**Background**

A security firm patrols paved housing estates and parks, mostly at night. It wants machines to take over the routine rounds, so that its guards are free for call-outs. It needs a wheeled outdoor patrol robot with a screen, a voice link and a camera head that turns and tilts. The firm runs its robots from its own depots and pays for their repairs.

**Goals**

- Patrol for 8 hours on a charge at an average draw of 210 W, and recharge within 2.5 hours.
- Drive at 2 m/s, climb 15° ramps and 50 mm steps, and turn round on a path 1.2 m wide.
- Give zoom and thermal pictures from at least 1.05 m up, over a sweep of 300°, from 15° below level to 25° above.
- Stop within 1 m from 2 m/s on level ground, and stop on touching a person ahead.
- Let a guard reach fuses and air filters without lifting the robot or taking its body off, and push it away when its battery is flat.

**Constraints**

- At most 750 mm wide, 1,000 mm long, 1,400 mm high and 105 kg, for the firm's gates, vans and ramps.
- 48 V supply. The firm's docks deliver 20 A through two contacts, 56 mm apart and 148 mm above the ground.
- Rain, road spray and full summer sun; IP55.
- 120 robots a year, at a build cost of at most €15,000 each. Tooling for the whole outside may cost €40,000.
- The maker is a small machine builder with a sheet-metal and welding shop. Two fitters assemble each robot.

---

**What ramps, kerbs and narrow paths ask**

The layout adds up to 119 kg: 82 kg on the frame, 32 kg in the four corners, 5 kg in neck and head. I size the drives for that, on 280 mm tyres.

- Ramp: 119 × 9.81 × sin 15° = 302 N, or 10.6 Nm a wheel.
- Step of 50 mm: half the weight, 584 N, acts 107 mm from the edge and asks 63 Nm of the front pair. The rear wheels push with 200 N at a lever of 90 mm, which takes off 18 Nm. That leaves 22 Nm a front wheel.

**Turning in 1.2 m**

Two driven wheels with castors would be cheapest, but a 50 mm step stops a 100 mm castor dead. Car-like steering would have to shunt to turn on a 1.2 m path. So all four wheels are driven, and the robot turns by running its sides against each other.

The tyres then scrub sideways, so the wheelbase (410 mm) is shorter than the track (580 mm). At a friction of 0.7 a turn asks at most 292 × 0.7 × 205/290 × 0.14 = 20 Nm a wheel. The bumper's corners sweep a circle of 1,143 mm.

Each wheel has a 250 W servo motor with a brake and a 20:1 planetary reducer. It gives 0.8 × 20 × 0.9 = 14 Nm rated and 30 Nm peak. Ramps lie within the rating; steps and turns use the peak for seconds.

**Keeping four tyres on the ground**

A rigid four-wheeled frame lifts one wheel on uneven paving and loses its grip there. Each wheel therefore rides on a 140 mm swing arm with 19.5 mm of travel each way. The spring is 32 N/mm and stands 75 mm from the pivot, which makes 32 × (75/140)² = 9 N/mm at the wheel.

I estimate 1.7 kN up and 1.4 kN back when a wheel hits a 50 mm step at full speed. The axle runs in its own two 6005 bearings, 32 mm apart. Together that is 2.2 kN, so the outer one sees 2.2 × 58/32 = 4.0 kN, about 60% of its static rating. The arm's outer cheek is 10 mm S355; its stress, estimated at 215 MPa, is still to be tested. The arm's tube and inner cheek are S235.

**A high head on a short wheelbase**

The brakes hold 4 × 0.8 × 20 / 0.14 = 457 N at the tyres. Braking down a 15° ramp, the robot tips if its centre of mass is above 1,128 × 205 / 457 = 506 mm, even when it lies midway between the axles. I aim for less than 450 mm; where the model's centre of mass lies, in height and lengthwise, must still be worked out.

So the 17.5 kg battery sits between the frame's inner plates, from 84 to 299 mm up. The frame is laser-cut 4 mm S235 with 25 × 3 mm square tubes, welded. Aluminium would be lighter, but its material and welding cost more, and low steel helps against tipping. I chose steel for its cost, but it misses the mass target, and that stays open until the firm has answered.

Above the deck, weight works against me. A mast of two folded 3 mm aluminium uprights carries the head, computers and torso, so the thin outer skin doesn't have to.

**Moving the cameras**

Neck and head weigh 4.7 kg at a radius of about 130 mm. Reaching 60°/s in a quarter of a second asks 0.33 Nm. A 42 mm stepper on a 5:1 toothed belt gives 0.42 × 5 × 0.95 = 2 Nm. The hollow pan shaft runs in two thin bearings 47 mm apart, and pegs stop it at about ±171°, a degree past its working range.

For tilt, the cameras sit on the axis, on either side of the yoke. If the head's 2.7 kg sit 20 mm out of balance, they ask 0.5 Nm. A 30:1 worm drive is rated at 2 Nm and holds the head without a brake. A coupling gives way at 6 Nm if someone forces it. That is three times the drive's rating, so its maker must still confirm that worm and wheel bear it.

**A skin without steel moulds**

Injection moulds for panels of this size would far exceed €40,000. Laminated glass fibre needs only cheap moulds, but takes hours of hand work a piece. The large panels are vacuum-formed ABS, over one plug each. This asks for draft, no undercuts, and tolerance for uneven walls; the router sizes the faces that must fit.

Most smaller shaped pieces are printed and need no tooling. The neck drum, the screen's surround and the grey face panel with its eye bezels are ASA, which softens later than PETG. Brackets are cut and folded, and most round parts turned.

**Touching before pushing**

A safety edge across the front leads the body by 48 mm. A bumper further forward would allow more speed, but lengthens the robot and its turning circle. Instead, a safety relay holds the drives to 0.1 m/s unless lidar and sonars both report the way as free. With about 60 ms of delay the robot then stops in 7 mm on the level.

A lead of 8 mm would just do for that, but not down a 15° ramp. With its drives off, the robot gains speed there until its brakes close, and needs 11 mm of delay and 24 mm of braking. So on a touch the relay cuts the brakes' supply at once, and the drives' torque only 0.1 s later. Until then the drives, told to stop, hold the robot back, and 6 + 4 = 10 mm are enough. If they fail, the lead still covers the 35 mm.

**Power, leads and air**

A 51.2 V, 40 Ah pack holds 2,048 Wh, and 8 hours at 210 W take 1,680 Wh. The robot's own charging contacts are 48 mm wide, so the robot may arrive a little off centre.

Motor leads hang in slack loops from arm to deck. Sensors and lamps in the body share one connector. The head's leads pass a slip ring and the hollow pan shaft, so that panning doesn't twist them.

Two fans draw air through filters and blow it up to the computer. It leaves by three side grilles; the fourth belongs to the smoke sensor. Foam baffles close the gaps between frame and body against spray.

**Building it, and getting back in**

The frame is welded first. Corners are built on the bench, raised into it and pinned. Deck, mast and pan drive follow, then the body is lowered over the mast, then torso and head. Battery, bumper, charging plate and wheels come last.

Four screws free the rear hatch. It opens over the drivers; fuses and filters lie just ahead of the opening, where a hand has to reach them. Six free the rear door, in front of the computer. The battery comes down with the belly plate, on a lift. A key at the tail frees the brakes from a small battery of its own: 0.6 Ah at 1.2 A lasts half an hour. The key alone would let the robot run away on a ramp, so the brakes open only while the guard also holds a button beside the emergency stop, a metre up.

The wheel arches have a radius of 153 mm. At 150 mm the pivot pins' heads would overlap their edge by up to 2 mm, and it would have to be sprung aside to draw a pin.

**Check against the brief**

- 8 hours at 210 W: to be tested; it would use 82% of the pack.
- Recharge in 2.5 hours: 40 Ah at 20 A takes 2 hours; the taper at the end is to be tested.
- 2 m/s: met; 150 rpm gives 2.2 m/s.
- 15° ramp: met, 10.6 Nm against 14.
- 50 mm step: 22 Nm against a peak of 30; to be tested.
- 1.2 m path: the circle of 1,143 mm leaves 28 mm a side; keeping within that, and scrubbing round at up to 20 Nm a wheel, above the rating, are to be tested.
- Cameras: met; 1.14 m up at the lowest tilt, 340° of sweep, 20° down and 30° up, where 1.05 m, 300°, 15° and 25° are asked.
- Stop within 1 m: v²/2a gives 0.52 m, plus delay; to be tested. Down a 15° ramp it would take 1.5 m, so the chassis controller, which reads the slope from the inertial unit, allows only 1.2 m/s downhill from 5° on: 1.2² / (2 × 1.3) gives 0.55 m, plus delay.
- Stop on touch: to be tested. The safety edge leads by 48 mm; the robot needs 7 mm on the level and 6 + 4 = 10 mm down a 15° ramp, or 11 + 24 = 35 mm there if the drives fail. The delay, and the edge's travel before and after it switches, must be tested.
- Fuses and filters: to be tested; they lie ahead of the hatch's opening, and the hand has to pass the wiring.
- Pushing with a flat battery: to be tested. Key and held button free the brakes, but to turn the robot by hand its rear tyres must scrub round the front ones: 584 × 0.7 × 0.41 = 168 Nm, or about 250 N sideways at the tail. Freed on a 15° ramp, the robot pulls away with 302 N; when the guard lets go of the button, the brakes hold it with 457 N.
- Size: met; 675 mm wide, 938 mm long from safety edge to dock sensor, 1,270 mm high, or about 1,290 mm with the head tilted, against limits of 750, 1,000 and 1,400 mm.
- 105 kg: missed by 14 kg, mainly through the steel frame and four complete drives. Can the firm's gates, vans and ramps take 119 kg? If not, the frame, its brackets and the bumper rail must become aluminium: with walls half as thick again, their 31 kg of steel would shrink by 31 × (1 − 1.5 × 2.7/7.85) = 15 kg. That is barely enough, so saving, cost, strength and tipping limit must be worked out again.
- 48 V and dock contacts: met; the drives run on 48 V, and the contacts sit 2 × 28 = 56 mm apart and 155 − 7 = 148 mm above the ground, as the docks need.
- IP55: to be tested.
- Summer sun: to be tested, above all on the grey face panel and the still darker neck drum and torso cap.
- Build cost and tooling: not costed. Formed panels, printed pieces, the steel frame and standard drives serve them. Before release, parts and labour must be added up against €15,000 and the tools against €40,000, and the printing and fitting hours worked out for 120 robots a year.

**14 kg too many**

The model that follows still has its frame, brackets and bumper rail in steel. Its weight holds up its release unless the firm accepts 119 kg.

design.py (build123d, millimetres) builds the pieces and their assembly, and ends with product, the parts list, where each made piece names the folder of its shop programs. Part 1 of 5:

FILE: design.py
"""Outdoor security patrol robot: four sprung, driven wheels, a torso with a screen, and a pan-tilt camera head.
x is the robot's right, y is forward, z is up; the origin is on the ground between the wheels."""

import math
from functools import cache

from build123d import *


# ---------------------------------------------------------------- axes
TYRE_D, TYRE_W, RIM_D, TREAD_BLOCKS = 280, 90, 166, 30
AXLE_Y, AXLE_Z, WHEEL_X = 205, TYRE_D / 2, 290
ARM_LENGTH, ARM_SWING = 140, 8
PIVOT_Y = AXLE_Y - ARM_LENGTH
PAN_Y, TILT_Z = 80, 1170
PAN_RANGE, TILT_RANGE = (-170, 170), (-21, 31)  # the tilt from stop to stop; the controller keeps a degree off each
WHEEL_RATIO, TILT_RATIO = 20, 30

# ---------------------------------------------------------------- sculpted forms
# Each form is a list of rows from the bottom up, which a fair curve blends. A row is (half width, y front, y widest,
# y rear, z front, z side, z rear, fullness front, fullness rear, side crown %, end crown %, rise in the middle).
BODY = (
    (303, 419, 0, -449, 60, 60, 60, 6, 6, 10, 7, 0),
    (298, 414, 0, -435, 170, 180, 190, 6, 6, 10, 7, 0),
    (291, 409, 0, -419, 270, 300, 310, 6, 6, 10, 7, 0),
    (281, 406, 0, -404, 335, 390, 400, 6, 6, 10, 7, 0),
    (275, 405, 0, -397, 366, 430, 444, 6, 5.8, 10, 7, 0),
    (268, 400, 0, -388, 386, 449, 464, 6, 5.4, 10, 7, 0),
    (252, 378, 15, -345, 428, 477, 485, 5.6, 4.6, 8, 6, 0),
    (227, 322, 45, -258, 476, 510, 510, 5.2, 3.6, 4, 2, 0),
    (205, 272, PAN_Y, -176, 512, 533, 534, 4.4, 2.9, 0, 0, 0),
    (196, 251, PAN_Y, -148, 546, 554, 556, 4, 2.9, 0, 0, 0),
    (192, 244, PAN_Y, -140, 582, 582, 582, 4, 2.9, 0, 0, 0),
    (190, 240, PAN_Y, -136, 616, 616, 616, 4, 2.8, 0, 0, 0))
LIP = (
    (297, 426, 0, -455, 50, 50, 50, 6, 9, 0, 6, 0),
    (295, 423, 0, -451, 110, 118, 126, 6, 9, 0, 6, 34),
    (294, 422, 0, -449, 140, 148, 156, 6, 9, 0, 6, 40),
    (293, 421, 0, -447, 154, 162, 170, 6, 9, 0, 6, 40),
    (282, 410, 0, -435, 164, 172, 180, 6, 9, 0, 6, 40),
    (255, 385, 0, -412, 176, 184, 192, 6, 7, 0, 6, 36),
    (210, 340, 0, -360, 222, 222, 222, 6, 6, 0, 6, 0))
HUMP = (
    (246, 60, -120, -388, 425, 425, 425, 2.6, 4.6, 4, 5, 0),
    (242, 50, -120, -380, 465, 465, 468, 2.6, 4.6, 4, 5, 0),
    (230, 40, -120, -360, 500, 500, 497, 2.6, 4.4, 4, 5, 0),
    (202, 25, -120, -315, 528, 528, 522, 2.6, 4.2, 4, 5, 0),
    (172, 5, -120, -275, 546, 545, 538, 2.6, 4, 4, 5, 0),
    (110, -40, -120, -215, 551, 550, 547, 2.4, 3, 4, 5, 0),
    (25, -100, -120, -135, 553, 553, 553, 2, 2, 4, 5, 0))
TORSO = (
    (197, 250, PAN_Y, -146, 570, 570, 570, 4, 2.9, 0, 0, 0),
    (190, 235, PAN_Y, -131, 720, 720, 720, 4, 2.7, 0, 0, 0),
    (177, 211, PAN_Y, -107, 875, 875, 875, 4, 2.5, 0, 0, 0),
    (151, 181, PAN_Y, -68, 1030, 1030, 1030, 4, 2.3, 0, 0, 0))
RECESS = (
    (204, 257, PAN_Y, -153, 606, 606, 606, 4, 2.9, 0, 0, 0),
    (202, 254, PAN_Y, -150, 623, 623, 623, 4, 2.8, 0, 0, 0),
    (188, 240, PAN_Y, -134, 640, 640, 640, 4, 2.8, 0, 0, 0),
    (186, 237, PAN_Y, -131, 660, 660, 660, 4, 2.8, 0, 0, 0),
    (184, 232, PAN_Y, -126, 700, 700, 700, 4, 2.7, 0, 0, 0),
    (181, 222, PAN_Y, -117, 770, 770, 770, 4, 2.6, 0, 0, 0),
    (177, 212, PAN_Y, -106, 850, 850, 850, 4, 2.5, 0, 0, 0),
    (173, 200, PAN_Y, -96, 950, 950, 950, 4, 2.4, 0, 0, 0))
CAP = (
    (157, 188, PAN_Y, -76, 998, 998, 998, 4, 2.3, 0, 0, 0),
    (154, 184, PAN_Y, -73, 1014, 1014, 1014, 4, 2.3, 0, 0, 0),
    (151, 182, PAN_Y, -69, 1025, 1025, 1025, 4, 2.3, 0, 0, 0),
    (140, 175, PAN_Y, -59, 1029, 1029, 1029, 3.8, 2.3, 0, 0, 0),
    (124, 166, PAN_Y, -44, 1031, 1031, 1031, 3, 2.2, 0, 0, 0),
    (98, 155, PAN_Y, -18, 1032, 1032, 1032, 2, 2, 0, 0, 0))
HEAD = (  # its skirt has draft
    (173.5, 204.5, PAN_Y, -62.5, 1080, 1080, 1080, 4, 3.5, 0, 0, 0),
    (172, 203, PAN_Y, -61, 1135, 1135, 1135, 4, 3.5, 0, 0, 0),
    (170.5, 201.5, PAN_Y, -59.5, 1185, 1185, 1185, 4, 3.5, 0, 0, 0),
    (169, 200, PAN_Y, -58, 1218, 1218, 1218, 4, 3.5, 0, 0, 0),
    (161, 193, PAN_Y, -50, 1240, 1240, 1240, 3.6, 3.2, 0, 0, 0),
    (122, 165, PAN_Y, -22, 1259, 1259, 1259, 2.8, 2.8, 0, 0, 0),
    (65, 125, PAN_Y, 26, 1269, 1269, 1269, 2.2, 2.2, 0, 0, 0),
    (12, 88, PAN_Y, 70, 1270, 1270, 1270, 2, 2, 0, 0, 0))
WALL, TRIM_WALL, LENS_WALL, FACE_WALL, BOND = 3, 2, 3, 2.2, 0.1  # shells, strips, lenses, face and adhesive film
# A formed wall is thicker than its mean near the plug's top. The outer faces that fit (collar, hatch seat, and the lands under screen surround, face and ears)
# are therefore routed to size; where a wall is thinner, foam or polyurethane adhesive takes up the gap.
GASKET, GASKET_GAP = 3, 2  # foam under the door, the hatch and the service plate, free and squeezed

# ---------------------------------------------------------------- body
SKIRT_Z, WAIST_Z, SHOULDER_Z, CHIN_Z = 82, 590, 1010, 1096
COLLAR, COLLAR_SQUEEZE = 14, 1  # the body's collar inside the torso, and what its seal gives
SEALANT = 0.2  # under a sensor's head
LIP_RISE = (130, 180)  # the lip steps up between these half widths
HEMS = {1: (124, 150, 134), -1: (138, 168, 160)}  # front and rear: z at the corners, z in the middle, half width of the middle
ARCH_R, ARCH_Z = 153, 166  # the pivot pins' heads reach to 152, and can be drawn past the edge
FENDER_R, FENDER_X, FENDER_DEPTH, FENDER_LEAN, FENDER_EDGE, BLEND = 175, 309, 170, 3, 12, 5
FENDER_ROOTS = {1: (192, -12), -1: (204, 10)}  # front and rear: radius at the root, and its shift away from the middle
LIDAR_Y, LIDAR_Z, LIDAR_D, LIDAR_H, LIDAR_WINDOW, PEDESTAL_D = 333, 509, 109, 67, (5, 50), 128
LIDAR_HOLES = ((-28, 0), (28, 0))
STRIP = ((236, 376), (238, 395), (185, 412), (90, 423), (-20, 427), (-214, 428), (-248, 373), (0, 373))  # y, z
STRIP_CORNER, GRILLES, GRILLE_Z, GRILLE_SLOT, GRILLE_PITCH = 5, (118, -108), 398, (56, 4), 8
GRILLE_WINDOW = (GRILLE_SLOT[0] + 4, 4 * GRILLE_PITCH)  # in the body behind the slots
BAND, BAND_Z, BAND_SCREW_X = (432, 46), 260, 198
LENS_TURN, LENS = 35, ((-188, 401), (-188, 431), (12, 431), (2, 388))  # seen from that many degrees off the rear
LAMP_WINDOW, LAMP_AT, LAMP_RIM, LAMP_T = (150, 18), (137, 414), 4, 6  # in the body behind a tail lens; x and z; the lamp behind it
SERVICE, SERVICE_Y, SERVICE_Z, SERVICE_HOLES = (220, 100), -390, 315, (194, 74)
SERVICE_FLOOR, SERVICE_OPENING = 12, (150, 70, 6, 0, -1)  # the tray's floor; its opening's width, height, corner, x and y
SERVICE_GASKET = (166, 87, 6)  # width, height and band
SERVICE_CONTROLS = ((-55, 14), (-8, 14), (48, 14), (-30, -20))  # charging socket, service socket, main switch, brake key
PANEL_HOLE = 22.3  # IEC 60947-5-1, 22 mm devices
FRONT_SONARS, REAR_SONARS, FLANK_SONARS = ((72, 337), (175, 340)), ((86, 382), (208, 355)), ((48, 402), (-32, 402))
FRONT_CAMERA_Z, REAR_CAMERA_Z, SIDE_CAMERA_Z = 318, 418, 290
HEAD_LAMPS = ((60, BAND_Z), (150, BAND_Z))  # infrared, for the night cameras; the band is black to the eye and passes 85% at 850 nm
LAMP_BODY = 16
DECK_BUTTONS = ((0, -200), (39, -226), (-39, -226))
HATCH_HEM = ((-410, 472), (-312, 472), (-225, 490), (-164, 506))  # y, z of the hatch's edge, along the foot of the hump
HATCH_OPENING, HATCH_SCREWS, HATCH_NUT_D = (370, 148, 60, 0, -256), ((177, -182), (110, -349)), 7  # width, depth, corner, x, y; the screws' x, y
NUT_SEAL = (1, 0.8)  # the rubber ring under a hatch nut's head, free and squeezed
SONAR_D, CAMERA_D, LAMP_D, BUTTON_D, MIC_D = 20, 14, 19, 22, 12  # shanks
BUMPER, BUMPER_Y, BUMPER_Z, BUMPER_SCREWS, BUMPER_SCREW_Z = (675, 67, 30), 404, 107, (-82, 0, 82), 133
BUMPER_LEAD, DOCK_LEAD, RISER_Y = 160, 12, 325  # places and holes for leads
RAIL_T, STAY_Z = 8, 99
STAY = ((175, 330), (245, 355), (190, 231))  # from x to x on the rail; x, y where it clears the tyre; from x to x on the frame
DOCK, DOCK_Y, DOCK_Z = (216, 127, 10), -455, 155
DOCK_HOLES = ((-88, 55), (88, 55), (-88, -34), (88, -34))
CONTACT, CONTACT_AT, CONTACT_SUNK, DOCK_EYE = (48, 10, 5), ((-28, -7), (28, -7)), 4, (0, 28)
DOCK_CORNER, DOCK_CHAMFER, DOCK_SPOTFACE = 14, 1.5, (12, 2)
SLEEVE_D, LUG_T, LUG_REACH, LUG_BARREL = 8, 1, 11, 12  # the sleeve and the lug behind a contact

# ---------------------------------------------------------------- torso and head
RECESS_Y, RECESS_EDGE = 30, ((612, 195), (940, 172))  # front edge of the recess: z, half width
# The recess's upper edge would lock on the forming tool, so it is routed as a line
RECESS_TOP, RECESS_LINE = ((21, 795), (17, 833), (-2, 860), (-33, 881), (-64, 899)), (4, 0.7)  # y, z; the ball's diameter and depth
DOOR, DOOR_GAP, DOOR_SCREWS = ((134, 657), (121, 1030)), 1, ((121, 675), (116, 835), (110, 984))  # x, z
DOOR_HOLE, JAMB = 4.5, ((110, -88, 665), (104, -59, 835), (99, -14, 996))  # x of its inner edge, y of its outer, z
JAMB_T, SILL_Z, DOOR_LAND = 9, 646, (1.5, 6)  # the gasket lies so far inside the door's edge
INSERTS = {4: (5, 8), 5: (6, 8)}  # hole and length of the melted-in inserts
SHOULDER_HOLES, SHOULDER_EARS, SPIGOT_H = (244, 60), (264, 90), 7  # the torso's screws and the neck plate's ears; the lap under the cap
SHELF_Z, SHELF_DRAFT, BRACKET_EDGE = 1005, 1.2, 9  # the shelf at y = 0; it falls to the rear
SHELF = Plane((0, 0, SHELF_Z)).rotated((SHELF_DRAFT, 0, 0)).location
BRACKET = ((-30, 684), (-141, 688), (-171, 900), (-338, 965), (-361, 966), *(tuple((SHELF * Pos(0, y)).position)[1:] for y in (-360, -30)))  # y, z
FIN = ((-100, 692), (-259, 798), (-318, 985), (-100, 985))  # y, z
BRACKET_SIDE, FIN_SIDE = (107, 8, 4.5), (36, 1.5, 0)  # half width at y = 0 on the shelf; taper to the rear, and downward
ANTENNA_Y, ANTENNA_D, STOP_Y = -300, 145, -128
ANTENNA_LEAD, ANTENNA_PLUG, ANTENNA_HOLE = ANTENNA_Y + 86, (14, 62, 11), 16  # the TNC plug's diameter, reach and height; a hole that passes it
SHELF_HOLES = ((ANTENNA_Y, 12.5), (ANTENNA_LEAD, ANTENNA_HOLE), (STOP_Y, 22.5))  # y, diameter
RELEASE_AT = (58, STOP_Y)  # on the shelf, beside the stop's guard: the button that is held to free the brakes
GUARD_W, GUARD = 72, ((-84, 0), (-150, 42), (-178, 44), (-192, 0))  # y, height
SCREEN, SCREEN_VIEW, SCREEN_Y, SCREEN_Z, SCREEN_LEAN = (232, 160, 18), (222, 150), 200, 868, 9.5
SURROUND, SURROUND_SCREW_Z = ((144, 757), (136, SHOULDER_Z)), 765  # x, z
SCREEN_GASKET, SCREEN_HOLES, BOSS_D = (1.5, 1), (160, 176), 12  # free and squeezed; the clamps' screws
MIC_X, MIC_Z = 55, 971
RING_D, RING_BORE, RING_Z, DRUM_D, DRUM_TOP = 212, 74, 1047, 176, 1135
DRAIN_CIRCLE, DRAIN_D = 156, 6  # rain leaves the drum over the cap
NOTCHES = {1: (138, 1110), -1: (113, 1123)}  # front and rear: half width, z
FACE_Z, EYE_X, EYE_Y, EYE_D, WINDOW_D = (1121, 1217), 121, 168, 96, 50
BEZEL = ((WINDOW_D + 2, 2.2), (60, 9), (60, 12, 0.8)), ((43, 2.2), (43, 4), (50, 12))  # the ring round each eye's window: diameter, height, chamfer
EAR_D, EAR_X, EAR_H, EAR_CROWN, EAR_DRAFT = 90, 174, 20, 110, 2
EYE_OPENING, EAR_OPENING = (115, 93), 76  # x and diameter behind the face, diameter behind an ear
CHIN = ((91, 86), (144, 84), (159, 40), (159, -40), (146, -85), (122, -112), (91, -124))

# ---------------------------------------------------------------- frame
PLATE_T, SHEET_T, TUBE, TUBE_WALL = 4, 3, 25, 3
SIDE_X, INNER_X, FRAME_Y, FRAME_BOTTOM, FRAME_TOP = 231, 121, 300, 82, 330  # inner faces of the plates
DAMPER_X, DAMPER_Y, DAMPER_LENGTH, DAMPER_EYE = 202, 140, 135, 24
DAMPER_SHIM = (8.1, 14, 1)  # DIN 988, picked to fill what a welded and coated fork leaves beside its eye
END_TUBE_Y = FRAME_Y - TUBE / 2
LOWER_TUBES, UPPER_TUBES = (-END_TUBE_Y, END_TUBE_Y), (-END_TUBE_Y, -DAMPER_Y, 0, DAMPER_Y, END_TUBE_Y)
STUB_X, STUB_Y, STUB_HOLES = (SIDE_X + INNER_X) / 2, 25, 78  # short tubes beside the battery
PLATE_SCREW_X, BRACKET_SCREW_X, RIVET_NUT_D = 215, 66, 9  # rivet nuts M6 in the tubes
NOTCH_W, NOTCH_TOP, DROOP_NOTCH = 92, 208, (26, 60)  # room for the drives
SPLASH_T, MUDGUARD_R, MUDGUARD_LEG = 1, 154, 20
SPONGE, SPONGE_GAP = 9, 6.5  # sponge rubber, free and squeezed
MUDGUARD_W = FENDER_X - WALL - SPONGE_GAP - SIDE_X - PLATE_T
BAFFLE_Z, BAFFLE_T = 192, 20  # foam between frame and body
BAFFLE_ROOT = ((305, 362), (293, 362), (293, 353), (229, 353), (229, 299))  # x, y along the frame
BAFFLE_EDGES = {1: ((6, 411), (108, 406), (172, 394), (211, 376), (292, 373), (302, 370)),
                -1: ((6, 442), (133, 436), (146, 420), (167, 415), (210, 396), (278, 380), (303, 372))}  # x, y along the body's front and rear
SIDE_BAFFLE = ((32, 294), (40, 303), (48, 305), (48, 293), (57, 293), (57, 233))  # y, x
BUFFER_REACH, BUFFER_D = 50, 20  # the stop under an arm, which bears only the spring's preload
BUMP_STOP, BUMP_X, BUMP_BAR = (25, 15, 18), 218, (26, 8)  # the rubber over each axle: diameter, height, stud; its bar's width and thickness
JACK_PAD, JACK_X, JACK_HOLE = (40, 22, 6), 160, 10  # under the frame's end tubes, with a hole for the lift's pin
BATTERY, BATTERY_Y, TRAY_T, TRAY_H = (200, 276, 215), 20, 2, 18
BATTERY_Z = FRAME_BOTTOM + TRAY_T
BATTERY_PLUG, BATTERY_HOLE = (-40, -130, 125), (80, -170)
BATTERY_LEADS, MOTOR_LEADS = ((4.5, -3, 7), (-4.5, -3, 7), (0, 6, 4)), ((7, 0, 7), (0, 0, 4), (-6.5, 0, 5))  # x, y and diameter in a grommet
DECK_Z = FRAME_TOP + PLATE_T
BLOCK_X, BLOCK_Y, STAND_HOLES = 264, 40, ((-20, 335), (20, 335))  # the body's fixings
TAIL_BLOCK, TAIL_BLOCK_W = (155, -374), 60  # x, y of the screw under each corner of the tail
DECK_WING = ((85, -FRAME_Y), (100, -345), (138, -384), (172, -384), (SIDE_X + PLATE_T, -320))
FAN, FAN_PITCH, FAN_AT, LEAD_HOLE, GROMMET_D = (80, 25), 71.5, (94, -70), (40, 170), 28
FILTER, FILTER_Z, FILTER_SQUEEZE = (76, 78, 10), 466, 0.5  # the cassette's slot, above the loom and just under the hatch; what its foam gives a side
RISER_BORE, RISER_FOOT, RISER_EAR = 70, 4, 46  # the filter box's tube, its foot's thickness, and its screws from the middle
FAN_Z = FILTER_Z + FILTER[2] + 11
DUCT_H, DUCT_MOUTH, DUCT_WALL, DUCT_FLANGE = 124, 64, 1.6, 3
HOOD_X, PROBE = 250, (22, 12, 36, 16)  # back of the hood behind the left rear grille; the air sensor's shank, depth, head and height

# ---------------------------------------------------------------- corners
# Turned pieces are lists of (diameter, z, chamfer); in a corner, z is the distance from the robot's middle.
CHEEK_T, CHEEK_X, CHEEK_R, FLANGE_D, BOLT_CIRCLE = 10, 214, 22, 84, 70  # 60 mm servo flange: 50 spigot, M5 on 70
# A 50 mm step at 2 m/s (1.7 kN up, 1.4 kN back) asks 215 MPa of the outer cheek, which is S355, and 1.3 kN of the bump stop.
INNER_CHEEK_T, FLANGE_X = 8, (CHEEK_X + CHEEK_T, 230)
ARM_TUBE_D = 32
ARM_TUBE = ((ARM_TUBE_D, 128, 0.5), (ARM_TUBE_D, 228, 0.5)), ((24, 128, 0.5), (24, 228, 0.5))
BUSH = ((30, -2.6, 0.3), (30, 0), (24.08, 0), (24.08, 20, 0.6)), ((20.1, -2.6, 0.4), (20.1, 20, 0.4))  # closes to 20 when pressed in
PIN_SEATS, PIN_WASHER = (14, 20), 2.5  # reamed in line through the inner and the side plate of the welded frame
PIVOT_PIN = ((12, 102, 1.2), (12, 118.8), (9.4, 118.8), (9.4, 121.3), (PIN_SEATS[0] - 0.03, 121.3, 0.3), (PIN_SEATS[0] - 0.03, 125),
             (PIN_SEATS[1] - 0.06, 125, 0.4), (PIN_SEATS[1] - 0.06, 235.5), (24, 235.5), (24, 240.5, 0.5)), ()  # the nut, at 25 Nm, clamps the inner plate only
PIN_FLATS = 21
JOURNAL, BEARING_Z = 25.01, (226, 258)  # 6005 on k6
HOUSING = (((58, 214.5, 0.5), (58, FLANGE_X[0]), *((FLANGE_D, x, 0.5) for x in FLANGE_X), (58, FLANGE_X[1]), (58, 282, 1)),
           ((50, 214.5, 0.5), (50, 218), (46.98, 218, 0.5), (46.98, 238), (41, 238), (41, 258), (46.98, 258), (46.98, 282, 0.8)))  # seats N7
AXLE = (((30, 219, 0.5), (30, 226), (JOURNAL, 226), (JOURNAL, 282, 0.5),
         (19.97, 282), (19.97, 304.5, 0.5), (13, 304.5), (13, 308.5), (16, 308.5), (16, 334, 1.5)), ((14, 219, 0.5), (14, 247), (0, 247)))
BEARING_SPACER = ((30, 238, 0.3), (30, 258, 0.3)), ((25.2, 238, 0.5), (25.2, 258, 0.5))
RACE_D, RACE_Z = 30, (270, 282.5)  # the hub's nut clamps race, inner rings and spacer against the axle's shoulder
AXLE_KEYWAY, KEY, KEY_Z, KEY_SEAT = (5, 9.3, 21), (6, 18), 293.5, 6.5  # DIN 6885
HUB_GROOVE, GROOVE_W = (37, 302), 2.7  # diameter and z of the groove for a 2 mm O-ring
HUB = (((88, RACE_Z[1], 0.5), (88, 292, 0.5), (40, 292), (40, HUB_GROOVE[1]), HUB_GROOVE, (HUB_GROOVE[0], HUB_GROOVE[1] + GROOVE_W), (40, HUB_GROOVE[1] + GROOVE_W),
        (40, 309, 0.8)), ((20, RACE_Z[1], 0.5), (20, 309, 0.5)))
HUB_KEYWAY, DISC_Z = 12.8, (292, 297)  # DIN 6885
HUB_CAP = ((45, 299, 0.4), (45, 337.5, 3)), ((40.2, 299, 1), (40.2, 334), (0, 334))
SPRING_WIRE, SPRING_D, SPRING_COILS, SPRING_FREE, SPRING_SEATS = 5.5, 42, 6, 96, (32, 115)

# ---------------------------------------------------------------- mast, pan and tilt
MAST_X, MAST_DEPTH, MAST_FLANGE, MAST_TOP, MAST_HOLE_X, MAST_HOLE_Y = 110, 140, 30, 998, 91, 40
MAST_WINDOWS = (436, 566, 696, 826)
FOOT_BAR = (22, 112)
PANEL, PANEL_HOLES, PANEL_Z = (220, 390), 350, {1: 635, -1: 765}  # front and rear
STATIONS, STATION_PITCH = (-115, 15, 125), 140  # places for units up a panel
HEAD_BOARD_AT = (0, STATIONS[1])  # on the front panel
NECK_T, CAP_HOLES, PAN_CIRCLE = 6, 100, 76
NECK_Z = MAST_TOP + NECK_T
PAN_BEARING_Z = (998, 1045)  # 6808
PAN_HOUSING = (((60, 998, 0.5), (60, NECK_Z), (88, NECK_Z, 0.5), (88, 1010, 0.5), (62, 1010), (62, 1052, 0.5)),
               ((51.98, 998, 0.5), (51.98, 1005), (48, 1005), (48, 1045), (51.98, 1045), (51.98, 1052, 0.5)))  # seats N7
YOKE_Z, YOKE_HOLE = 1072, 24
NECK_LEADS = [(6.5 * math.cos(k * math.pi / 3), 6.5 * math.sin(k * math.pi / 3), d) for k, d in enumerate((3, 5, 5, 3, 3, 5))]  # in the pan shaft
NECK_SOCKET, NECK_PLUG, PLUG_NOSE = (18, 26), (21, 22), (14, 8)  # diameter and length of the connectors at both ends of the pan shaft
SOCKET_SLEEVE = (NECK_SOCKET[0] - 0.3, NECK_SOCKET[0] + 4.4, 10)  # each socket floats in rubber
PAN_SHAFT = ((40, 995.2, 0.5), (40, 1052), (44, 1052), (44, YOKE_Z - 8), (68, YOKE_Z - 8, 0.5), (68, YOKE_Z, 0.5)), ((22, 995.2, 0.5), (22, YOKE_Z, 1))
PAN_SPACER = ((44, 1005, 0.3), (44, 1045, 0.3)), ((40.2, 1005, 0.3), (40.2, 1045, 0.3))
V_RING_Z = (1057, YOKE_Z - 8)  # a VA-45 is fitted 7 wide
BEARING_COVER = ((66, 1049, 0.3), (66, V_RING_Z[0], 0.8)), ((62.1, 1049, 0.3), (62.1, 1052), (46.5, 1052), (46.5, V_RING_Z[0], 0.2))
SLIP_RING, SLIP_FLANGE, SLIP_CIRCLE, SLIP_ROTOR = (35, 60), (58, 3), 48, (18, 8.5)  # diameter and length of case, flange and rotor
BELT_PITCH, PULLEY_TEETH, PINION_TEETH, PAN_CENTRES, BELT_Z = 3, 100, 20, 75.6, (977.5, 983.5)  # HTD 3M; 6.6 teeth of the pinion mesh and pull 58 N at stall
GROOVE = (1.28, 0.91, 15, 0.3)  # HTD 3M: depth, root radius, flank angle, tip radius
PULLEY_D, PINION_D = (round(teeth * BELT_PITCH / math.pi - 0.76, 2) for teeth in (PULLEY_TEETH, PINION_TEETH))
PULLEY_Z, TEETH_W, PULLEY_TOP = 977, 7, 988
PAN_PULLEY = (((95, PULLEY_Z), (95, PULLEY_Z + TEETH_W), (90, PULLEY_Z + TEETH_W), (90, PULLEY_TOP, 0.3), (45, PULLEY_TOP), (45, 998, 0.3)),
              ((22, PULLEY_Z, 1), (22, 995), (40.1, 995), (40.1, 998, 0.3)))  # before its teeth are cut
PULLEY_CIRCLE, YOKE_CIRCLE, STOP_R, HOME_R, PAN_MOTOR_Z = 31, 54, 38, 52, 968
# The yoke's screws lie before and behind the tilt drive, where a driver reaches them, and fit one way round only.
YOKE_SCREWS = [(YOKE_CIRCLE / 2 * math.cos(a), YOKE_CIRCLE / 2 * math.sin(a)) for a in map(math.radians, (72, 116, -116, -72))]
DOWEL_HOLE = 5.98  # for the pan stop's 6 mm dowels
FLAG, FLAG_SCREW_R, HOME_GAP = (32, 12, 1.5), 29, 1.2  # the home switch senses steel to 2 mm
NEMA, NEMA_HOLES, NEMA_SPIGOT = 42, 31, 22  # NEMA 17
MOTOR_BRACKET_HOLES = (33, 948)  # y either side, z
YOKE_X, YOKE_W, GEARBOX_HOLES, DRUM_HOLES = 65, 80, 30, (72, 60)
CRADLE_X, CRADLE_Z, CRADLE_W, SHELL_HOLE_Y, CAMERA_HOLE_Y = (91, 162), 1137, 76, 29, 22
TILT_SHAFT, TILT_FLAT, TILT_FLAT_Z = (((11.99, -93, 0.5), (11.99, 93, 0.5)), ()), 5, (71, 81)  # g6, with a flat for each hub's set screw
CLUTCH_D, CLUTCH_Z, CLUTCH_HUB, CLUTCH_SCREW_AT, WHEEL_STUB = 38, (-25, 15), 10, (4, 13.5), 20  # on the tilt shaft and the worm wheel's stub
TILT_HUB = ((14.5, 66.2, 0.3), (14.5, 70), (26, 70, 0.5), (26, 83), (44, 83, 0.5), (44, 91, 0.5)), ((12, 66.2, 0.3), (12, 91, 0.3))
TILT_BUFFER, TILT_BUFFER_R, TILT_BUFFER_TURN = (14, 19), 37, 33  # diameter and length; from the tilt axis, and up from straight ahead
TILT_BUFFER_AT = tuple(Vector(TILT_BUFFER_R, 0).rotate(Axis.Z, TILT_BUFFER_TURN))[:2]
HORN = (41, 12)  # reach and width of a tilt stop's horns
ENCODER, ENCODER_HUB = (40, 14), (26, 10)  # the tilt encoder's square case and its collar: size and length
EAR_SPIGOT, EAR_SEAT, EAR_FACE = EAR_D - 2 * WALL - 1.4, EAR_X - 1.6, EAR_X + 5  # the spigot leaves room for the dome's forming tolerance
EAR_STEM, EAR_SCREW_X, HEAD_SCREW_X, HEAD_SPOTFACE = 44, 165.5, 169.5, 8.5
EAR_BASE = ((EAR_OPENING - 0.1, CRADLE_X[1], 0.8), (EAR_OPENING - 0.1, EAR_SEAT, 0.3)), ((EAR_STEM, CRADLE_X[1], 0.3), (EAR_STEM, EAR_SEAT, 0.5))
LAMP_CARRIER = (((EAR_STEM - 0.2, CRADLE_X[1] + 0.2, 0.5), (EAR_STEM - 0.2, EAR_SEAT), (EAR_D + 2, EAR_SEAT), (EAR_D + 2, EAR_X, 0.4), (EAR_SPIGOT, EAR_X),
                 (EAR_SPIGOT, EAR_FACE, 0.5)), ((20, CRADLE_X[1] + 0.2), (20, EAR_FACE)))  # the lamp's plug lies in the bore
TILT_CIRCLE, SET_SCREW_Z, TILT_SEAT = 35, 76, 21  # F6801 in H7, with retaining compound

# ---------------------------------------------------------------- electrics
BOARD, BOARD_HOLES, STANDOFF = (100, 70, 1.6), (90, 60), 12
POWER_BOARD_AT, CHASSIS_BOARD_AT = (0, -112), (0, -34)
SOCKET_PLACES = [(x, y) for y in (28, -28) for x in (-28.5, -9.5, 9.5, 28.5)] + [(x, y) for x in (-44, 44) for y in (10, -10)]
SOCKETS = {board: dict(zip(names, SOCKET_PLACES)) for board, names in {
    "Power board": ("sense", "5 V", "12 V", "24 V", "dock", "socket", "charge", "battery"),
    "Chassis controller": ("computer", "head lamps", "drivers", "sonars", "sense", "buttons", "dock", "tail lamps", "air", "safety", "supply", "inertial"),
    "Head controller": ("left lamp", "home", "right lamp", "pan sensor", None, "computer", "stop", "supply", "tilt sensor", "tilt motor", None, "pan motor")}.items()}
LOOM, LOOM_Z, LANE = ((45, -172), (126, -142), (142, -70), (142, 0), (142, 75), (142, 150), (105, 200), (35, 200)), 428, 7  # round the mast
BODY_LOOM, BODY_LOOM_GAP = (4.8, 0.12), 10  # clipped round the inside of the body: its first row, and rows from lead to lead
DECK_UNITS = {  # size, and places (x, y, turn) on the deck
    "Servo driver": ((150, 90, 32), ((100, -233, 0), (-100, -233, 180))),
    "Contactor": ((56, 44, 58), ((148, -305, 0), (-148, -305, 0))),
    "Main fuse": ((60, 26, 30), ((168, -168, 0),)),
    "Body connector": ((90, 26, 40), ((-168, -168, 0),)),
    "Fuse block": ((70, 50, 30), ((185, -100, 0),)),
    "Safety relay": ((90, 70, 45), ((-180, -70, 90),)),
    "Release battery": ((66, 38, 64), ((212, -231, 90),)),
    "Brake terminal": ((60, 26, 20), ((-212, -231, 90),)),
    "Converter 12 V": ((70, 60, 30), ((185, -24, 0),)),
    "Converter 24 V": ((70, 60, 30), ((172, 46, 0),)),
    "Converter 5 V": ((70, 60, 30), ((-172, 215, 0),)),
    "Earth bar": ((60, 26, 20), ((-172, 40, 0),)),
    "Brake chopper": ((70, 80, 36), ((172, 215, 0),)),
    "Precharge resistor": ((50, 24, 16), ((-60, 245, 0),)),
    "Inertial unit": ((44, 44, 22), ((45, 245, 0),)),
    "Speaker": ((56, 50, 66), ((182, 108, 0), (-182, 108, 180)))}
MAST_UNITS = {  # size, panel (1 front, -1 rear) and station; what has a disk or a SIM faces the rear door
    "Video recorder": ((124, 120, 36), -1, 0),
    "Navigation computer": ((124, 130, 52), -1, 1),
    "Router": ((124, 80, 26), -1, 2),
    "Amplifier": ((124, 70, 26), 1, 0),
    "Ethernet switch": ((124, 90, 28), 1, 2)}

# ---------------------------------------------------------------- standard parts
CLEARANCE = {3: 3.4, 4: 4.5, 5: 5.5, 6: 6.6, 8: 8.4}
CAP_HEADS, BUTTON_HEADS = {3: 5.5, 4: 7, 5: 8.5, 6: 10, 8: 13}, {3: 5.7, 4: 7.6, 5: 9.5, 6: 10.5, 8: 14}
HEX_KEYS = {3: 2.5, 4: 3, 5: 4, 6: 5, 8: 6}
LOCKNUTS = {4: (7, 3.2, 5), 5: (8, 4.7, 6.2), 6: (10, 5.2, 7), 8: (13, 6.8, 9.2), 12: (18, 10.8, 14.4), 16: (24, 14.8, 19.6)}
CLINCH = {4: (5.4, 7.9, 2), 5: (6.4, 8.7, 2), 6: (8.7, 11, 4)}  # hole, body, height

BASE = (Align.CENTER, Align.CENTER, Align.MIN)
HANG = (Align.CENTER, Align.CENTER, Align.MAX)
SIDES = (1, -1)
CORNERS = {"front right": (1, 1), "front left": (-1, 1), "rear right": (1, -1), "rear left": (-1, -1)}
RIGHT, AHEAD, UP = Vector(1, 0, 0), Vector(0, 1, 0), Vector(0, 0, 1)


# ================================================================ features that many pieces share
def at(origin, z=UP, x=None):
    """A place with its z axis, and its x axis if that matters."""
    z = Vector(z).normalized()
    x = Vector(x) if x is not None else (RIGHT if abs(z.X) < 0.9 else AHEAD)
    return Plane(origin, x - z * x.dot(z), z).location


def grid(width, depth, x=0, y=0):
    """The four corners of a rectangle."""
    return [(x + i * width / 2, y + j * depth / 2) for i in SIDES for j in SIDES]


def circle_of(diameter, start=45):
    """Four places on a bolt circle."""
    return [(diameter / 2 * math.cos(a), diameter / 2 * math.sin(a)) for a in (math.radians(start + 90 * k) for k in range(4))]


def slab(x=(-500, 500), y=(-600, 600), z=(0, 1400)):
    """A box between limits."""
    (x0, x1), (y0, y1), (z0, z1) = sorted(x), sorted(y), sorted(z)
    return Solid.make_box(x1 - x0, y1 - y0, z1 - z0, Plane((x0, y0, z0)))


def drill(places, diameter, depth=30, plane=Plane.XY):
    """Holes in the piece being built, reaching depth to both sides of a plane."""
    with Locations(*(p if isinstance(p, Location) else plane.location * Pos(*p) for p in places)):
        Cylinder(diameter / 2, 2 * depth, mode=Mode.SUBTRACT)


def rounded(points, radius=0):
    """A polygon with rounded corners."""
    if sum(a[0] * b[1] - a[1] * b[0] for a, b in zip(points, [*points[1:], points[0]])) < 0:
        points = points[::-1]
    with BuildSketch() as sketch:
        Polygon(*points, align=None)
        if radius:
            fillet(sketch.vertices(), radius)
    return sketch.sketch


def window(width, height, radius, x=0, y=0):
    """A rectangle with rounded corners."""
    a, b, c, d = grid(width, height, x, y)
    return rounded((a, b, d, c), radius)


def both_sides(points):
    """An outline that is symmetric about x = 0, from its right half."""
    return [*points, *((-x, y) for x, y in reversed(points))]


def prism(sketch, plane, start, end):
    """A sketch drawn out along a plane's normal."""
    return Solid.extrude((plane.offset(start) * sketch).face(), plane.z_dir * (end - start))


def contour(profile):
    """The corners (radius, z) of a turned piece's half section: up the outside and down the bore, with chamfers."""
    outside, bore = profile
    bore = bore or ((0, outside[0][1]), (0, outside[-1][1]))
    if bore[-1][0] == 0 and bore[-1][1] < outside[-1][1]:
        bore = (*bore, (0, outside[-1][1]))
    corners, points = [*outside, *reversed(bore)], []
    for before, here, after in zip([corners[-1], *corners], corners, [*corners[1:], corners[0]]):
        corner = Vector(here[0] / 2, here[1])
        if len(here) == 2:
            points.append(corner)
        else:
            points += [corner + (Vector(other[0] / 2, other[1]) - corner).normalized() * here[2] for other in (before, after)]
    return [(round(p.X, 4), round(p.Y, 4)) for p in points]


def half_section(profile):
    return Plane.XZ * rounded(contour(profile))


def bent(line, thickness):
    """The edge view of a sheet whose middle follows a line; the inside radius of its bends is one thickness."""
    line = [Vector(p) for p in line]
    lefts = [UP.cross(b - a).normalized() for a, b in zip(line, line[1:])]
    mitres = [(a + b) / (1 + a.dot(b)) * thickness / 2 for a, b in zip([lefts[0], *lefts], [*lefts, lefts[-1]])]
    with BuildSketch() as sketch:
        Polygon(*(p - m for p, m in zip(line, mitres)), *(p + m for p, m in zip(line[::-1], mitres[::-1])), align=None)
        for corner, mitre, a, b in zip(line[1:], mitres[1:], lefts, lefts[1:]):
            inward = mitre * math.copysign(1, a.cross(b).Z)
            fillet(sketch.vertices().sort_by_distance(corner + inward)[0], thickness)
            fillet(sketch.vertices().sort_by_distance(corner - inward)[0], 2 * thickness)
    return sketch.sketch


# ================================================================ sculpted forms
def form_point(rows, s, turn):
    """The point of a form at row s (which may lie between rows) and at an angle round its section."""
    k = min(max(int(s), 0), len(rows) - 2)
    t = s - k
    ends = [[2 * a - b for a, b in zip(rows[i], rows[j])] for i, j in ((0, 1), (-1, -2))]
    weights = ((1 - t) ** 3, 3 * t**3 - 6 * t * t + 4, 1 + 3 * t + 3 * t * t - 3 * t**3, t**3)
    row = [sum(w * v for w, v in zip(weights, column)) / 6 for column in zip(*[ends[0], *rows, ends[1]][k:k + 4])]
    half, front, mid, rear, z_front, z_side, z_rear, n_front, n_rear, side_crown, end_crown, rise = row
    cos, sin = math.cos(turn), math.sin(turn)
    n, reach = (n_front, front - mid) if sin > 0 else (n_rear, mid - rear)
    radius = (abs(cos) ** n + abs(sin) ** n) ** (-1 / n)
    u, v = radius * cos, radius * sin
    x = half * u * (1 - side_crown / 100 * v * v)
    step = min(max((LIP_RISE[1] - abs(x)) / (LIP_RISE[1] - LIP_RISE[0]), 0), 1)
    z = z_side + (z_front - z_rear) / 2 * v + ((z_front + z_rear) / 2 - z_side) * v * v + rise * step * step * (3 - 2 * step)
    return Vector(x, mid + reach * v * (1 - end_crown / 100 * u * u), z)


def form_normal(rows, s, turn):
    along = form_point(rows, s, turn + 0.01) - form_point(rows, s, turn - 0.01)
    return along.cross(form_point(rows, s + 0.01, turn) - form_point(rows, s - 0.01, turn)).normalized()


@cache
def form(rows, inset, points=48):
    """The solid of a form, lofted through three sections a row; inset moves its skin inward."""
    sections, last = [], 3 * (len(rows) - 1)
    for i in range(last + 1):
        turns = [2 * math.pi * k / points for k in range(points)]
        ring = [form_point(rows, i / 3, turn) - form_normal(rows, i / 3, turn) * inset for turn in turns]
        if i in (0, last):
            level = sum(p.Z for p in ring) / points
            ring = [Vector(p.X, p.Y, level) for p in ring]
        sections.append(Wire([Edge.make_spline(ring, periodic=True, parameters=list(range(points + 1)))]))
    return Solid.make_loft(sections)


def patch(rows, outer, inner, cutter):
    """The part of a form's skin, between two insets, that lies in a cutter."""
    return (form(rows, outer) & cutter) - form(rows, inner)


def on_skin(solid, start, way):
    """The place where a line from inside leaves a form, with z along the normal."""
    skin = max(solid.faces(), key=lambda face: face.geom_type == GeomType.BSPLINE)
    point, normal = max(skin.find_intersection_points(Axis(start, way)), key=lambda hit: hit[0].dot(way))
    return at(point, normal * math.copysign(1, normal.dot(way)))


def on_body_end(points, end, inset=0):
    """Places on the body's front (1) or rear (-1), at x and z, on both sides."""
    return [on_skin(form(BODY, inset), (side * x, 0, z), AHEAD * end) for x, z in points for side in (SIDES if x else (1,))]


def on_body_side(points, side, inset=0):
    return [on_skin(form(BODY, inset), (0, y, z), RIGHT * side) for y, z in points]


@cache
def body_fittings():
    """Hole size and places of all that sits in a round hole of the body."""
    return {
        "sonars": (SONAR_D, on_body_end(FRONT_SONARS, 1) + on_body_end(REAR_SONARS, -1)),
        "flank sonars": (SONAR_D, [p for side in SIDES for p in on_body_side(FLANK_SONARS, side, -BOND - TRIM_WALL)]),
        "end cameras": (CAMERA_D, on_body_end([(0, FRONT_CAMERA_Z)], 1) + on_body_end([(0, REAR_CAMERA_Z)], -1)),
        "side cameras": (BUTTON_D, [p for side in SIDES for p in on_body_side([(0, SIDE_CAMERA_Z)], side)]),
        "head lamps": (LAMP_D, on_body_end(HEAD_LAMPS, 1)),
        "band screws": (CLEARANCE[4], on_body_end([(BAND_SCREW_X, BAND_Z)], 1, -BOND - TRIM_WALL))}


@cache
def button_places():
    return [on_skin(form(HUMP, 0), (x, y, 450), UP) for x, y in DECK_BUTTONS]


@cache
def hatch_screw_places():
    return [on_skin(form(HUMP, 0), (side * x, y, 450), UP) for x, y in HATCH_SCREWS for side in SIDES]


def arch(radius, lean=0):
    """A round arch about the origin, on legs that spread by lean and reach the ground."""
    x, y = radius * math.cos(math.radians(lean)), radius * math.sin(math.radians(lean))
    foot = x + (y + ARCH_Z) * math.tan(math.radians(lean))
    with BuildSketch() as sketch:
        with BuildLine():
            ThreePointArc((x, y), (0, radius), (-x, y))
            Polyline((-x, y), (-foot, -ARCH_Z), (foot, -ARCH_Z), (x, y))
        make_face()
    return sketch.sketch


def fender(end, inset):
    """The flare over the right front (1) or right rear (-1) wheel."""
    root_r, shift = FENDER_ROOTS[end]
    root = Plane((FENDER_X - FENDER_DEPTH, end * (AXLE_Y + shift), ARCH_Z), AHEAD, RIGHT)
    face = Plane((FENDER_X, end * AXLE_Y, ARCH_Z), AHEAD, RIGHT.rotate(Axis.Y, -FENDER_LEAN))
    with BuildPart() as flare:
        loft([root * arch(root_r - inset, FENDER_LEAN), face.offset(1) * arch(FENDER_R - inset, FENDER_LEAN)])
        split(bisect_by=face.offset(-inset), keep=Keep.BOTTOM)
        fillet(flare.faces().sort_by(Axis.X)[-1].edges().sort_by(Axis.Z)[1:], FENDER_EDGE - inset)
    return flare.part


@cache
def body_form(inset):
    """The body as one solid: tub and bonnet, blended fenders and lidar pedestal, the lips, and the hatch's seat on the rear hump."""
    with BuildPart() as pedestal:
        with Locations((0, LIDAR_Y, LIDAR_Z - inset)):
            Cone(PEDESTAL_D / 2 + 5 - inset, PEDESTAL_D / 2 - inset, 160, align=HANG, rotation=(0, 0, -90))
        fillet(pedestal.edges().sort_by(Axis.Z)[-1], 8 - inset)
    above_floor = slab(z=(SKIRT_Z - 14, 700))
    tub, fenders = form(BODY, inset) & above_floor, [fender(end, inset) & above_floor for end in SIDES]
    fenders += [flare.mirror(Plane.YZ) for flare in fenders]
    whole = tub.fuse(*fenders, pedestal.part)
    whole = whole.fillet(BLEND + inset, [e for e in new_edges(tub, *fenders, pedestal.part, combined=whole) if e.center().Z > SKIRT_Z])
    lips = [form(LIP, inset, 96) & slab(y=(end * 290, end * 500)) for end in SIDES]
    lipped = whole.fuse(*lips)
    lipped = lipped.fillet(3 + inset, [e for e in new_edges(whole, *lips, combined=lipped) if abs(e.center().Y) > 340 and e.center().Z > SKIRT_Z])
    return lipped.fuse(form(HUMP, inset + WALL + GASKET_GAP)) & slab(z=(SKIRT_Z - 4 * inset, WAIST_Z + COLLAR + 2 * inset))


@cache
def torso_form(inset):
    """The torso as one solid, with the recess that wraps its sides and back."""
    sections = []
    for z, half in RECESS_EDGE:
        x = half - 1.3 * inset
        sections.append(Pos(Z=z) * rounded(both_sides([(x - 40, RECESS_Y - 48), (x + 20, RECESS_Y + 24), (300, RECESS_Y + 24), (300, -300)])))
    with BuildPart() as recess:
        loft(sections)
        add(form(RECESS, inset), mode=Mode.SUBTRACT)
    return form(TORSO, inset) - recess.part


# ================================================================ body and its trim
def hem_outline(end):
    """What is cut from the body's lower edge at its front or rear, in x and z."""
    low, high, half = HEMS[end]
    return rounded(both_sides([(340, 40), (340, low), (half + 6, low), (half, high)]), 6)


def grille_window(y):
    return window(*GRILLE_WINDOW, 6, y, GRILLE_Z)


def grille_places():
    """Inside the body, behind each outlet. The air sensor's grille has no mat, which would hold back smoke."""
    return [p for side, outlets in zip(SIDES, (GRILLES, GRILLES[:1])) for p in on_body_side([(y, GRILLE_Z) for y in outlets], side, WALL)]


def service_outline(grow=0):
    return window(SERVICE[0] + 2 * grow, SERVICE[1] + 2 * grow, 14 + grow, 0, SERVICE_Z)


def lamp_window(side, grow=0):
    return window(LAMP_WINDOW[0] + 2 * grow, LAMP_WINDOW[1] + 2 * grow, 6, side * LAMP_AT[0], LAMP_AT[1])


def hatch_opening(grow=0):
    width, depth, corner, *middle = HATCH_OPENING
    return window(width + 2 * grow, depth + 2 * grow, corner + grow, *middle)


def make_body_shell():
    openings = [prism(Pos(end * AXLE_Y, ARCH_Z) * arch(ARCH_R), Plane.YZ, side * 285, side * 330) for side, end in CORNERS.values()]
    openings += [prism(hem_outline(end), Plane.XZ, -end * 340, -end * 480) for end in SIDES]
    openings += [prism(grille_window(y), Plane.YZ, side * 240, side * 300) for side in SIDES for y in GRILLES]
    openings += [prism(service_outline(), Plane.XZ, 380, 440), prism(hatch_opening(), Plane.XY, 480, 560)]
    openings += [prism(lamp_window(side), Plane.XZ, 300, 440) for side in SIDES]
    openings += [place * Solid.make_cylinder(d / 2, 16, Plane.XY.offset(-10)) for d, places in body_fittings().values() for place in places]
    with BuildPart() as shell:
        add(body_form(0))
        add(body_form(WALL), mode=Mode.SUBTRACT)
        add(openings, mode=Mode.SUBTRACT)
        drill(LIDAR_HOLES, CLEARANCE[5], 6, Plane((0, LIDAR_Y, LIDAR_Z)))
        drill([(0, 0)], CAMERA_D, 6, Plane((0, LIDAR_Y, LIDAR_Z)))
        drill([(0, DOCK_Z + DOCK_EYE[1])], DOCK_LEAD, 15, Plane.XZ.offset(-DOCK_Y))
        drill(hatch_screw_places(), HATCH_NUT_D, 12)
    return shell.part


def hatch_outline():
    """The hatch from the side, in y and z."""
    return rounded([*HATCH_HEM, (HATCH_HEM[-1][0], WAIST_Z), (HATCH_HEM[0][0], WAIST_Z)], 12)


def make_rear_hatch():
    with BuildPart() as hatch:
        add(patch(HUMP, 0, WALL, prism(hatch_outline(), Plane.YZ, -300, 300)))
        drill(button_places(), BUTTON_D, 8)
        drill(hatch_screw_places(), CLEARANCE[4], 6)
    return hatch.part


def strip_slots():
    """Centres of the sound and air slots in a flank strip."""
    return [(y, GRILLE_Z + (k - 1.5) * GRILLE_PITCH) for y in GRILLES for k in range(4)]


@cache
def make_right_flank_strip():
    with BuildPart() as strip:
        add(patch(BODY, -BOND - TRIM_WALL, -BOND, prism(rounded(STRIP, STRIP_CORNER), Plane.YZ, 220, 320)))
        with BuildSketch(Plane.YZ.offset(240)), Locations(*strip_slots()):
            SlotOverall(*GRILLE_SLOT)
        extrude(amount=60, mode=Mode.SUBTRACT)
        drill(body_fittings()["flank sonars"][1][:2], SONAR_D + 0.5, 5)
    return strip.part


def make_left_flank_strip():
    with BuildPart() as strip:
        add(make_right_flank_strip())
        mirror(about=Plane.YZ, mode=Mode.REPLACE)
    return strip.part


def band_outline():
    return window(*BAND, 8, 0, BAND_Z)


def make_front_band():
    with BuildPart() as band:
        add(patch(BODY, -BOND - TRIM_WALL, -BOND, prism(band_outline(), Plane.XZ, -340, -440)))
        drill(body_fittings()["band screws"][1], CLEARANCE[4], 5)
    return band.part

def lens_view(side):
    """Looks squarely at a tail lens."""
    return Plane.XZ.rotated((0, 0, side * LENS_TURN))


@cache
def make_right_tail_lens():
    with BuildPart() as lens:
        add(lens_view(1).to_local_coords(patch(BODY, -BOND - LENS_WALL, -BOND, prism(rounded(LENS, 6), lens_view(1), 330, 460))))
    return lens.part


def make_left_tail_lens():
    with BuildPart() as lens:
        add(make_right_tail_lens())
        mirror(about=Plane.YZ, mode=Mode.REPLACE)
    return lens.part


def service_band(grow=0):
    """The gasket's outline, which runs inside the plate's screws."""
    width, height, band = SERVICE_GASKET
    return window(width + 2 * grow, height + 2 * grow, 11 + grow) - window(width - 2 * (band + grow), height - 2 * (band + grow), 11 - band - grow)


def make_service_tray():
    """The recess in the tail, with a rim that is bonded to the body, a groove for the plate's gasket and blind holes for its inserts."""
    floor, seat = -SERVICE_Y, Plane((0, SERVICE_Y, SERVICE_Z), RIGHT, -AHEAD)
    inside_body = form(BODY, -BOND) - prism(service_outline(-0.5), Plane.XZ, floor - SERVICE_FLOOR, 440)
    with BuildPart() as tray:
        add(form(BODY, -BOND - TRIM_WALL) & prism(service_outline(4), Plane.XZ, floor - SERVICE_FLOOR - WALL, 440))
        add(inside_body, mode=Mode.SUBTRACT)
        add(prism(service_outline(-4), Plane.XZ, floor, 440), mode=Mode.SUBTRACT)
        extrude(seat * window(*SERVICE_OPENING), -SERVICE_FLOOR, mode=Mode.SUBTRACT)
        extrude(seat * service_band(0.3), -GASKET_GAP, mode=Mode.SUBTRACT)
        drill(grid(*SERVICE_HOLES), INSERTS[4][0], SERVICE_FLOOR - 2.5, seat)
    return tray.part


def make_service_plate():
    """Stiff enough to squeeze its gasket from four screws: it bows 0.2, which leaves a quarter of squeeze."""
    with BuildPart() as plate:
        extrude(window(SERVICE[0] - 10, SERVICE[1] - 10, 9), PLATE_T)
        drill(grid(*SERVICE_HOLES), CLEARANCE[4])
        drill(SERVICE_CONTROLS, PANEL_HOLE)
    return plate.part


@cache
def make_right_fixing_block():
    """Bonded inside each flank; it stands on the deck's ears."""
    with BuildPart() as block:
        add(form(BODY, WALL + BOND) & slab((BLOCK_X - 10, 320), (-BLOCK_Y - 12, BLOCK_Y + 12), (DECK_Z, DECK_Z + 26)))
        drill([(BLOCK_X, end * BLOCK_Y) for end in SIDES], INSERTS[5][0], 11, Plane.XY.offset(DECK_Z))
    return block.part


def make_left_fixing_block():
    with BuildPart() as block:
        add(make_right_fixing_block())
        mirror(about=Plane.YZ, mode=Mode.REPLACE)
    return block.part


@cache
def make_right_tail_block():
    """Bonded inside the tail; it stands on a wing of the deck."""
    x, y = TAIL_BLOCK
    with BuildPart() as block:
        add(form(BODY, WALL + BOND) & slab((x - TAIL_BLOCK_W / 2, x + TAIL_BLOCK_W / 2), (y + 10, -440), (DECK_Z, DECK_Z + 40)))
        drill([TAIL_BLOCK], INSERTS[5][0], 11, Plane.XY.offset(DECK_Z))
    return block.part


def make_left_tail_block():
    with BuildPart() as block:
        add(make_right_tail_block())
        mirror(about=Plane.YZ, mode=Mode.REPLACE)
    return block.part


AIR_SENSOR = at((-HOOD_X, GRILLES[1], GRILLE_Z), RIGHT)


def make_sensor_hood():
    """Shuts the left rear grille off from the cooling air, so that the air sensor breathes only what is outside; rain runs out again."""
    with BuildPart() as hood:
        add(form(BODY, WALL + BOND) & prism(window(*(size + 2 * WALL for size in GRILLE_WINDOW), 6 + WALL), Plane(AIR_SENSOR), 0, -60))
        add(prism(window(*GRILLE_WINDOW, 6), Plane(AIR_SENSOR), -WALL, -60), mode=Mode.SUBTRACT)
        drill([AIR_SENSOR], PROBE[0] + 0.4, 5)
    return hood.part


def make_lidar_cap():
    """The white visor on the lidar, which reaches back to the body's collar."""
    with BuildPart() as cap:
        with BuildSketch(Plane.XY.offset(LIDAR_WINDOW[1])):
            Circle(PEDESTAL_D / 2 - 2)
            Rectangle(PEDESTAL_D - 4, 79, align=(Align.CENTER, Align.MAX))
        extrude(amount=LIDAR_H - LIDAR_WINDOW[1] + WALL)
        chamfer(cap.faces().sort_by(Axis.Z)[-1].edges(), 4)
        Cylinder(LIDAR_D / 2 + 0.4, LIDAR_H, align=BASE, mode=Mode.SUBTRACT)
    return cap.part


# ================================================================ torso
SCREEN_PLANE = Plane((0, SCREEN_Y, SCREEN_Z), -RIGHT, AHEAD.rotate(Axis.X, SCREEN_LEAN))
CLAMP_PLANE = SCREEN_PLANE.offset(-SCREEN_GASKET[1] - SCREEN[2])


def door_outline(grow=0):
    (x0, z0), (x1, z1) = DOOR
    return rounded(both_sides([(x0 + grow, z0 - grow), (x1 + grow, z1)]), 6 + grow)


def door_gasket(outer, inner):
    """The band behind the door's edge, between two insets."""
    edge, opening = (prism(door_outline(-land), Plane.XZ, -20, 200) & slab(z=(0, SHOULDER_Z - DOOR_GAP - land)) for land in DOOR_LAND)
    return (torso_form(outer) & (edge - opening)) - torso_form(inner)


@cache
def door_groove():
    return door_gasket(0, WALL + GASKET_GAP)


def screen_opening():
    """With notches for the bosses of the screen's clamps."""
    (x, y), (boss_x, boss_y) = (SCREEN[0] / 2 + 5, SCREEN[1] / 2 + 6), (size / 2 for size in SCREEN_HOLES)
    quarter = [(boss_x - 24, y), (boss_x - 9, boss_y + 10), (boss_x + 9, boss_y + 10), (boss_x + 24, y), (x, y)]
    return Pos(0, SCREEN_Z - 1) * rounded(both_sides([*quarter, *((u, -v) for u, v in reversed(quarter))]), 6)


@cache
def surround_screw_place():
    return on_skin(form(TORSO, -BOND - TRIM_WALL), (0, PAN_Y, SURROUND_SCREW_Z), AHEAD)


@cache
def microphone_places():
    return [on_skin(form(TORSO, -BOND - TRIM_WALL), (side * MIC_X, PAN_Y, MIC_Z), AHEAD) for side in SIDES]


@cache
def door_screw_places():
    return [on_skin(form(RECESS if z < 900 else TORSO, 0), (side * x, PAN_Y, z), -AHEAD) for side in SIDES for x, z in DOOR_SCREWS]


@cache
def recess_line(side):
    """The path of the ball's centre along the recess's upper edge; it runs out at its lower end."""
    view, (ball, depth) = Edge.make_spline([Vector(0, y, z) for y, z in RECESS_TOP]), RECESS_LINE
    places = [min((on_skin(form(rows, 0), view @ (k / 10), RIGHT * side) for rows in (TORSO, RECESS)), key=lambda place: abs(place.position.X)) for k in range(11)]
    return Edge.make_spline([(place * Pos(Z=ball / 2 - (depth if k else -BOND))).position for k, place in enumerate(places)])


def recess_groove(side):
    path, radius = recess_line(side), RECESS_LINE[0] / 2
    return Solid.sweep(Face(Wire.make_circle(radius, Plane(path @ 0, (path % 0).cross(AHEAD) * -side, path % 0))), path)


def make_torso_shell():
    with BuildPart() as shell:
        add(torso_form(0) & slab(z=(WAIST_Z, SHOULDER_Z)))
        add(torso_form(WALL), mode=Mode.SUBTRACT)
        add(prism(door_outline(DOOR_GAP), Plane.XZ, -20, 200), mode=Mode.SUBTRACT)
        add(prism(screen_opening(), Plane.XZ, -140, -260), mode=Mode.SUBTRACT)
        add([recess_groove(side) for side in SIDES], mode=Mode.SUBTRACT)
        drill(microphone_places(), MIC_D, 10)
        drill([surround_screw_place()], CLEARANCE[4], 10)
    return shell.part


def rib(outline, flank, inset):
    """A side view between two tapering flanks, with round edges."""
    half, rearward, downward = flank
    with BuildPart() as part:
        add(prism(Face(rounded(outline, BRACKET_EDGE + 3).wire().offset_2d(-inset - 0.01)), Plane.YZ, -half, half))
        for side in SIDES:
            normal = (RIGHT * side).rotate(Axis.Z, -side * rearward).rotate(Axis.Y, side * downward)
            split(bisect_by=Plane((side * half, 0, SHELF_Z), z_dir=normal).offset(-inset), keep=Keep.BOTTOM)
        flanks = part.faces().sort_by(Axis.X)
        fillet([*flanks[0].edges(), *flanks[-1].edges()], BRACKET_EDGE - inset)
    return part.part


@cache
def door_form(inset):
    """The torso's back with the antenna's bracket: leg, shelf and a fin under it."""
    leg, fin = rib(BRACKET, BRACKET_SIDE, inset), rib(FIN, FIN_SIDE, inset)
    bracket = leg + fin
    bracket = bracket.fillet(3 + inset, new_edges(leg, fin, combined=bracket))
    return (torso_form(inset) & slab(y=(-200, 30 + inset), z=(DOOR[0][1] - 14 - inset, 1100))) + bracket


def make_rear_door():
    with BuildPart() as door:
        add(door_form(0) & slab(z=(0, SHOULDER_Z - DOOR_GAP)))
        add(prism(door_outline(), Plane.XZ, -20, 400), mode=Mode.INTERSECT)
        add(door_form(WALL), mode=Mode.SUBTRACT)
        drill(door_screw_places(), DOOR_HOLE, 6)
        for y, diameter in SHELF_HOLES:
            drill([SHELF * Pos(0, y)], diameter, 6)
        drill([SHELF * Pos(*RELEASE_AT)], PANEL_HOLE, 6)
    return door.part


@cache
def make_right_door_jamb():
    """Bonded behind the door's opening, with a groove for the gasket and inserts for the door's screws."""
    low, high = JAMB[0][2], JAMB[-1][2]
    from_rear = prism(rounded([*((x, z) for x, _, z in JAMB), (200, high), (200, low)]), Plane.XZ, 0, 200)
    from_side = prism(rounded([*((y, z) for _, y, z in JAMB), (-200, high + 1), (-200, low - 1)]), Plane.YZ, 0, 190)
    with BuildPart() as jamb:
        add(torso_form(WALL + BOND) & (from_rear & from_side))
        add(slab((96, 142), (-103, -13)), mode=Mode.INTERSECT)  # blunts its corners
        add(torso_form(WALL + JAMB_T), mode=Mode.SUBTRACT)
        add(door_groove(), mode=Mode.SUBTRACT)
        drill(door_screw_places()[:3], INSERTS[4][0], 16)
    return jamb.part


def make_left_door_jamb():
    with BuildPart() as jamb:
        add(make_right_door_jamb())
        mirror(about=Plane.YZ, mode=Mode.REPLACE)
    return jamb.part


def make_door_sill():
    """Bonded behind the foot of the door's opening."""
    with BuildPart() as sill:
        add(torso_form(WALL + BOND) & slab((-DOOR[0][0] - 8, DOOR[0][0] + 8), (-200, 0), (SILL_Z, JAMB[0][2])))
        add(torso_form(WALL + JAMB_T), mode=Mode.SUBTRACT)
        add(door_groove(), mode=Mode.SUBTRACT)
    return sill.part
